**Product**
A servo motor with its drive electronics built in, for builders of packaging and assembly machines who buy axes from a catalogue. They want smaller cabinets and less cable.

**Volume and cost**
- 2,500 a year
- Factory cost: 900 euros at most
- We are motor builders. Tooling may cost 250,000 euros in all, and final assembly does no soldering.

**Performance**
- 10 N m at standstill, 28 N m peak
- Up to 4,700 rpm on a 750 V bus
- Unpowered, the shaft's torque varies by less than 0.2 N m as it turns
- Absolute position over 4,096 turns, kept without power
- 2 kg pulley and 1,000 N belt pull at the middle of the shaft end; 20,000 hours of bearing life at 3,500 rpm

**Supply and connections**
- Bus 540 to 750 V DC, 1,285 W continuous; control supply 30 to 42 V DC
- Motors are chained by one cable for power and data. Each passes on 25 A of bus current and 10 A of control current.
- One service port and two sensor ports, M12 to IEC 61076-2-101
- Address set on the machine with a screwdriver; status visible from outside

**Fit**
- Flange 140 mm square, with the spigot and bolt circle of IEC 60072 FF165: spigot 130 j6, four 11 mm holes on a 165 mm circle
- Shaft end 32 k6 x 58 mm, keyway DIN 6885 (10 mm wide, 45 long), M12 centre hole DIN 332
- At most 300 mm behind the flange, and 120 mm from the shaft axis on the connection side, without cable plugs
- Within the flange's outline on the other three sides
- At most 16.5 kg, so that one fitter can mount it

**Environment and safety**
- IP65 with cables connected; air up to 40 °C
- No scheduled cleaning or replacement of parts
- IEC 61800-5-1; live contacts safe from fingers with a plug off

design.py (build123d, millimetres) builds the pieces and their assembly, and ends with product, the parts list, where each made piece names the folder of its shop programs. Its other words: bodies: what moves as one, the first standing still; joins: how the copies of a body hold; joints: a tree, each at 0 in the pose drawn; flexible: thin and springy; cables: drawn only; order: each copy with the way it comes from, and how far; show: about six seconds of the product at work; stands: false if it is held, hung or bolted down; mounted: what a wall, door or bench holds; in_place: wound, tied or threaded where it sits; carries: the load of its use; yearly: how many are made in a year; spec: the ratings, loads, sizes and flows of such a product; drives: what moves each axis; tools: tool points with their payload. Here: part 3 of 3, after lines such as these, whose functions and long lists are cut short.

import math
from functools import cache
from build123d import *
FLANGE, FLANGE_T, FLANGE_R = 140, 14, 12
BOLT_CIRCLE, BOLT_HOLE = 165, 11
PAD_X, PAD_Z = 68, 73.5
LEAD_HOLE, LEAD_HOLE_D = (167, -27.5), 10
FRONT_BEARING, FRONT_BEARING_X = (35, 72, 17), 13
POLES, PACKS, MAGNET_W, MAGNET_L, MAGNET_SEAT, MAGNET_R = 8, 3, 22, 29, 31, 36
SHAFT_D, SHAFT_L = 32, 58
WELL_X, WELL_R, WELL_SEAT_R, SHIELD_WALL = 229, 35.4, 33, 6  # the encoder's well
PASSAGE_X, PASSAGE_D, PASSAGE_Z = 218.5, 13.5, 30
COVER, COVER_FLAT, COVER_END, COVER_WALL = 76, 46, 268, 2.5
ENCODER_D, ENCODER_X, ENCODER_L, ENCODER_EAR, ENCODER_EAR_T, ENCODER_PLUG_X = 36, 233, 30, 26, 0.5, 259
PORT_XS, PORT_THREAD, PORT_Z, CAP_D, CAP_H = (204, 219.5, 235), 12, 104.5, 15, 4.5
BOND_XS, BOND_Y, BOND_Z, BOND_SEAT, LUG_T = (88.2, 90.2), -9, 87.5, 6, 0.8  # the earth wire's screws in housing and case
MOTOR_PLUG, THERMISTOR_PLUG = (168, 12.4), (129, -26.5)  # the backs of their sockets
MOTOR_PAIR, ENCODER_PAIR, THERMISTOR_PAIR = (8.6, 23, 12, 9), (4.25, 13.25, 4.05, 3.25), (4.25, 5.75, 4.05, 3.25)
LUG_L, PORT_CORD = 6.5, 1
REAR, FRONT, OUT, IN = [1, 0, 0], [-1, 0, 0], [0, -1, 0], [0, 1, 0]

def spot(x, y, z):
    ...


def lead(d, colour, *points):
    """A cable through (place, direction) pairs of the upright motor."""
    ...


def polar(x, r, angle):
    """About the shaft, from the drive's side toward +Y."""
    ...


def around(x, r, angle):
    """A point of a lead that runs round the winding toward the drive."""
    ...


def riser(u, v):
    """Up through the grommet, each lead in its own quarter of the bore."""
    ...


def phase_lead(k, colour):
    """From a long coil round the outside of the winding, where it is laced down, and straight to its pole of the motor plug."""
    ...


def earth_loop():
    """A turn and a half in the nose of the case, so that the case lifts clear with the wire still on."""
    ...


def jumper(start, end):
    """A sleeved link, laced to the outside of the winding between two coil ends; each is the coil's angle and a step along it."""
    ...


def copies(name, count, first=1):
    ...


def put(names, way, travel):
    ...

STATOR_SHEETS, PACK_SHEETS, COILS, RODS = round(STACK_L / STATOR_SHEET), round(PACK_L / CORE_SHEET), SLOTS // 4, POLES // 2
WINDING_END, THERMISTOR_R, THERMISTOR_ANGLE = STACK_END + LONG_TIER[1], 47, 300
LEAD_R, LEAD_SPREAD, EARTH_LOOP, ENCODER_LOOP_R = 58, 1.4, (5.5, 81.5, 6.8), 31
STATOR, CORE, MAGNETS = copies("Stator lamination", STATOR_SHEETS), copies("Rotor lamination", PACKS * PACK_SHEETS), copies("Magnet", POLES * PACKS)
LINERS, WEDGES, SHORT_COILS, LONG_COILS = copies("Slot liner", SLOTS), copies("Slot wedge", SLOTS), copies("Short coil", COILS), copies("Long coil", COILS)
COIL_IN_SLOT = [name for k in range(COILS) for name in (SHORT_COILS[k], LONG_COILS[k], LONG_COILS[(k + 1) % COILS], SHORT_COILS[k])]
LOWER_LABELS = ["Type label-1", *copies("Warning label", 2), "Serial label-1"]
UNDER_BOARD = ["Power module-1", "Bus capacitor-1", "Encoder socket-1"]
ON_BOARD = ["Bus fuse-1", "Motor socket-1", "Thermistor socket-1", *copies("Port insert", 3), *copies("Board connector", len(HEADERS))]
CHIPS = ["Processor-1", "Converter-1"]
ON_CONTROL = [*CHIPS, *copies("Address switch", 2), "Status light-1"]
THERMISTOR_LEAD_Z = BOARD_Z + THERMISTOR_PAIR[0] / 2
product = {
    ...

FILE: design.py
    "joins": [
        # The stator's sheets are baked together by their varnish and shrunk in; resin bonds liners and coils
        *[[a, b, "glue"] for a, b in zip(STATOR, STATOR[1:])],
        *[[sheet, "Housing-1", "press"] for sheet in STATOR],
        *[[name, STATOR[0], "glue"] for name in LINERS],
        *[[name, LINERS[4 * k], "glue"] for k, name in enumerate(SHORT_COILS)],
        *[[name, LINERS[4 * k + 1], "glue"] for k, name in enumerate(LONG_COILS)],
        *[[name, coil, "glue"] for name, coil in zip(WEDGES, COIL_IN_SLOT)],
        ["Thermistor-1", "Long coil-2", "glue"], *[[name, "Housing-1", "press"] for name in ("Stator pin-1", "Shield dowel-1", "Lead grommet-1")],
        *[[sheet, "Shaft-1", "press"] for sheet in CORE],
        *[[name, CORE[k // POLES * PACK_SHEETS + PACK_SHEETS // 2], "glue"] for k, name in enumerate(MAGNETS)],
        *[["Bandage-1", name, "glue"] for name in copies("End plate", 2)],
        *[[name, "Bandage-1", "press"] for name in copies("Bandage ring", 2)],
        ["Rear shield-1", "Housing-1", "glue"],
        ["Front bearing inner ring-1", "Shaft-1", "press"], ["Rear bearing inner ring-1", "Shaft-1", "press"],
        ["Front bearing outer ring-1", "Housing-1", "press"], ["Shaft seal-1", "Housing-1", "press"],
        *[[name, "Power board-1", "solder"] for name in UNDER_BOARD + ON_BOARD + copies("Bus blade", 4) + copies("Signal header", 2)],
        ["Bus capacitor-1", "Power board-1", "glue"], ["Capacitor tub-1", "Housing-1", "glue"], ["Capacitor cushion-1", "Capacitor tub-1", "glue"],
        *[[name, "Control board-1", "solder"] for name in ON_CONTROL], ["Insulator-1", "Control board-1", "glue"],
        *[[name, f"Socket insert-{k // 2 + 1}", "press"] for k, name in enumerate(copies("Bus blade", 4))],
        *[[f"Signal header-{k}", f"Socket insert-{k}", "press"] for k in (1, 2)],
        # The plugs latch in their sockets
        *[[f"{name} plug-1", f"{name} socket-1", "press"] for name in ("Motor", "Thermistor", "Encoder")], ["Encoder plug-2", "Encoder case-1", "press"],
        *[[name, "Rear shield-1", "glue"] for name in copies("Socket tray", 2)], *[[name, "Rear shield-1", "press"] for name in copies("Case dowel", 2)],
        *[[name, "Drive case-1", "press"] for name in copies("Latch pin", 4)],
        *[[pad, chip, "glue"] for pad, chip in zip(copies("Heat pad", 2), CHIPS)], ["Light guide-1", "Drive case-1", "glue"],
        # The O-ring is tacked in its groove, so that it stays there while the case is lowered
        ["Case seal-1", "Drive case-1", "glue"],
        ["Switch lid-1", "Switch seal-1", "press"], ["Switch seal-1", "Switch frame-1", "press"], *[[name, "Housing-1", "glue"] for name in ["Rating label-1", *LOWER_LABELS]],
    ],
    "joints": [{"name": "shaft", "type": "hinge", "on": "frame", "moves": "rotor", "at": spot(FRONT_BEARING_X, 0, 0), "axis": REAR}],
    "drives": [{"joint": "shaft", "by": ["Long coil-1", "Magnet-1"], "rated": 10, "peak": 28, "speed": 28200, "brake": False}],
    "tools": [{"on": "Shaft-1", "at": spot(-SHAFT_L / 2, 0, 0), "payload_kg": 2}],
    # Rails, all from the hybrid cable, in at one socket and on at the other; the last motor's free socket takes the cable set's terminal plug:
    #   bus 540 to 750 V DC, 2.4 A drawn and 25 A passed on: blades, 12.5 A fuse, 10 uF film capacitor, power module; 1 megohm bleeds it under 60 V in 25 s
    #   control 30 to 42 V DC, 0.4 A drawn and 10 A passed on: five pins a pole, fuse on the control board; stepped down to 12 V, and from that to 9 V and 3.3 V
    #   gate supply 15 V, 30 mA, and from that 5 V: isolated 1 W converter on the power board, from 12 V; earth: brass pin, case, earth wire, housing
    # Reinforced insulation, 8 mm along the board, lies between the bus and all that can be touched.
    # Motor, 5.8 A and 18 A peak: power module, motor plug, three 1.5 mm2 leads. Thermistor: two wires to an isolated amplifier, on the bus side.
    # Two phase currents and the bus voltage reach the processor's converters through three more such amplifiers.
    # Comparators shut the module at 32 A in any of its three legs, and at 117 C.
    # Encoder, 9 V 60 mA: eight wires to the sine amplifiers and the RS-485 transceiver. No brake and no fan.
    # The hybrid cable's stop line trips the break input of the pulse timer, which shuts all six gates; stop button and contactor are in the cabinet.
    "cables": [
        *[phase_lead(k, colour) for k, colour in enumerate(("brown", "black", "grey"))],
        # Four coils in series make a phase, and the last of each meet in the star point
        *[jumper((phase + 90 * k, 20), (phase + 90 * k + 90, -20)) for phase in (180, 240, 300) for k in range(3)],
        *[jumper((coil, 10), (coil + 60, -10)) for coil in (90, 150)],
        lead(1.6, "red", around(WINDING_END + 1, THERMISTOR_R, THERMISTOR_ANGLE + 4), *riser(-1, -1), ((LEAD_HOLE[0] - 9, LEAD_HOLE[1] + 3, THERMISTOR_LEAD_Z), (-1, 0.2, 0)),
             ((THERMISTOR_PLUG[0] + sum(THERMISTOR_PAIR[2:]), THERMISTOR_PLUG[1], THERMISTOR_LEAD_Z), (-1, 0, 0))),
        lead(1.8, "green and yellow", ((BOND_XS[0], BOND_Y + LUG_L, PAD_Z + 1.1), (0, 1, 0)), *earth_loop(), ((BOND_XS[1], BOND_Y + LUG_L, BOND_Z - 1.1), (0, -1, 0))),
        # The encoder's lead is plugged on the board first, threaded down the shield's passage, and plugged on the encoder, with half a turn of slack under the cover
        lead(3, "black", ((ENCODER_PLUG_X, 0, -ENCODER_D / 2 - ENCODER_PAIR[3]), (0, 0, -1)),
             *[(polar(ENCODER_PLUG_X - 1 - k * 6, ENCODER_LOOP_R, 145 - k * 55), polar(-0.25, -1, 235 - k * 55)) for k in range(3)],
             (polar(WELL_X - 1, ENCODER_LOOP_R - 2, 0), (-1, 0, 0)), ((PASSAGE_X, 0, 38.5), (0, 0, 1)), ((PASSAGE_X, 0, PAD_Z - sum(ENCODER_PAIR[2:])), (0, 0, 1))),
    ],
    "order": [
        {"put": ["Housing-1"]},
        put("Stator pin-1", OUT, 20),
        {"group": "stator", "steps": [
            {"put": STATOR[:1]}, *[put(sheet, REAR, 5) for sheet in STATOR[1:]], put(LINERS, REAR, 100),
            {"put": SHORT_COILS, "in_place": "wound"}, {"put": LONG_COILS, "in_place": "wound"}, put(WEDGES, REAR, 120), put("Thermistor-1", REAR, 10)]},
        put("@stator", REAR, 175),
        # Rubber and grease go in once the housing has cooled
        put("Lead grommet-1", OUT, 25),
        put("Bearing O-ring-1", REAR, 190),
        put(["Front bearing inner ring-1", "Front bearing outer ring-1"], REAR, 200),
        put("Bore circlip-1", REAR, 185),
        put("Shield dowel-1", REAR, 15),
        {"group": "core", "steps": [
            {"put": ["End plate-1"]},
            *[step for k in range(PACKS) for step in (*[put(sheet, REAR, 5) for sheet in CORE[k * PACK_SHEETS:][:PACK_SHEETS]], put(MAGNETS[k * POLES:][:POLES], REAR, 35))],
            put("End plate-2", REAR, 10), put(copies("Tie rod", RODS), REAR, 120), put(copies("Tie rod nut", RODS), FRONT, 15), put(copies("Tie rod nut", RODS, RODS + 1), REAR, 15),
            {"put": ["Bandage-1"], "in_place": "wound"}, put("Bandage ring-1", FRONT, 15), put("Bandage ring-2", REAR, 15)]},
        # The shaft stands on its collar in the press's nest, and takes first the core and then the rear bearing
        {"group": "rotor", "steps": [{"put": ["Shaft-1"]}, put("@core", REAR, 185), put(["Rear bearing inner ring-1", "Rear bearing outer ring-1"], REAR, 40)]},
        put("@rotor", REAR, 270),
        put("Shaft circlip-1", FRONT, 80),
        put("Shaft seal-1", FRONT, 75),
        {"group": "shield", "steps": [{"put": ["Rear shield-1"]}, put("Shield O-ring-1", FRONT, 15), put("Wave spring-1", FRONT, 25), put(copies("Socket tray", 2) + copies("Case dowel", 2), OUT, 15)]},
        put("@shield", REAR, 45),
        put(copies("Shield screw", 4), REAR, 55),
        put(["Encoder case-1", "Encoder shaft-1"], REAR, 30),
        put("Encoder centre screw-1", REAR, 55),
        put(copies("Torque arm lock washer", 2), REAR, 45),
        put(copies("Torque arm screw", 2), REAR, 45),
        put("Capacitor tub-1", OUT, 45),
        put("Capacitor cushion-1", OUT, 45),
        *[{"group": f"socket {k}", "steps": [{"put": [f"Socket insert-{k}"]}, put([*copies("Bus blade", 2, 2 * k - 1), f"Signal header-{k}"], IN, 30), put(f"Socket seal-{k}", OUT, 25)]} for k in (1, 2)],
        {"group": "power stage", "steps": [
            {"put": ["Power board-1"]}, put(ON_BOARD, OUT, 15), put(UNDER_BOARD, IN, 15), put("@socket 1", OUT, 15), put("@socket 2", OUT, 15), put("Encoder plug-1", IN, 15)]},
        put("@power stage", OUT, 55),
        put(copies("Module screw", 2) + copies("Power board screw", 2) + copies("Spacer", 4), OUT, 45),
        {"put": ["Motor plug-1"], "path": [[0, 0, -9], [0, -20, 0]]},
        {"put": ["Thermistor plug-1"], "path": [[3.5, 0, 0], [0, -20, 0]]},
        put("Encoder plug-2", IN, 15),
        put("Cover gasket-1", REAR, 45),
        put("Encoder cover-1", REAR, 45),
        put(copies("Cover screw", 4), REAR, 60),
        {"group": "controller", "steps": [{"put": ["Control board-1"]}, put(ON_CONTROL, OUT, 10), put(copies("Heat pad", 2), OUT, 10), put("Insulator-1", IN, 10)]},
        put("@controller", OUT, 30),
        put(copies("Control board screw", 4), OUT, 30),
        {"group": "case", "steps": [
            {"put": ["Drive case-1"]}, put("Case seal-1", IN, 10), put("Earth lug-2", IN, 20), put("Earth screw-2", IN, 25),
            put(copies("Latch pin", 2), [0, 0, 1], 12), put(copies("Latch pin", 2, 3), [0, 0, -1], 12),
            put(copies("Earth pin", 2) + copies("Port O-ring", 3) + ["Light guide-1"], OUT, 20), put(copies("Port shell", 3), OUT, 25)]},
        put("Earth lug-1", OUT, 30),
        put("Earth screw-1", OUT, 40),
        put("@case", OUT, 45),
        put(copies("Case washer", 4), OUT, 30),
        put(copies("Case screw", 4), OUT, 45),
        {"group": "switch cover", "steps": [{"put": ["Switch frame-1"]}, put("Switch seal-1", IN, 10), put("Switch lid-1", IN, 10)]},
        put("@switch cover", OUT, 15),
        put(copies("Switch frame screw", 2), OUT, 15),
        put(copies("Port cap", 3), OUT, 15),
        put("Rating label-1", [0, 0, 1], 10),
        put(LOWER_LABELS, [0, 0, -1], 10),
    ],
    "show": [{"move": {"shaft": 90}, "seconds": 0.7}, {"move": {"shaft": 180}, "seconds": 0.7}, {"move": {"shaft": 270}, "seconds": 0.7}, {"move": {"shaft": -90}, "seconds": 1.2},
             {"move": {"shaft": 1080}, "seconds": 3, "steady": True}],
    "carries": [{"on": ["Shaft-1"], "newtons": 1000}],
    "stands": False,
    "mounted": ["Housing-1"],
    # IP65 holds only with the hybrid plugs on, which belong to the cables and are not drawn
    "spec": {"grams": 14620, "size": [SHAFT_L + COVER_END, FLANGE / 2 + PORT_Z + CAP_H, FLANGE], "mates": [["Housing-1", f"PCD {BOLT_CIRCLE}"], ["Shaft-1", "M12"]], "volts": 750, "watts": 1285, "ip": 65,
             "loads": [{"joint": "shaft", "newton_metres": 28}]},
}
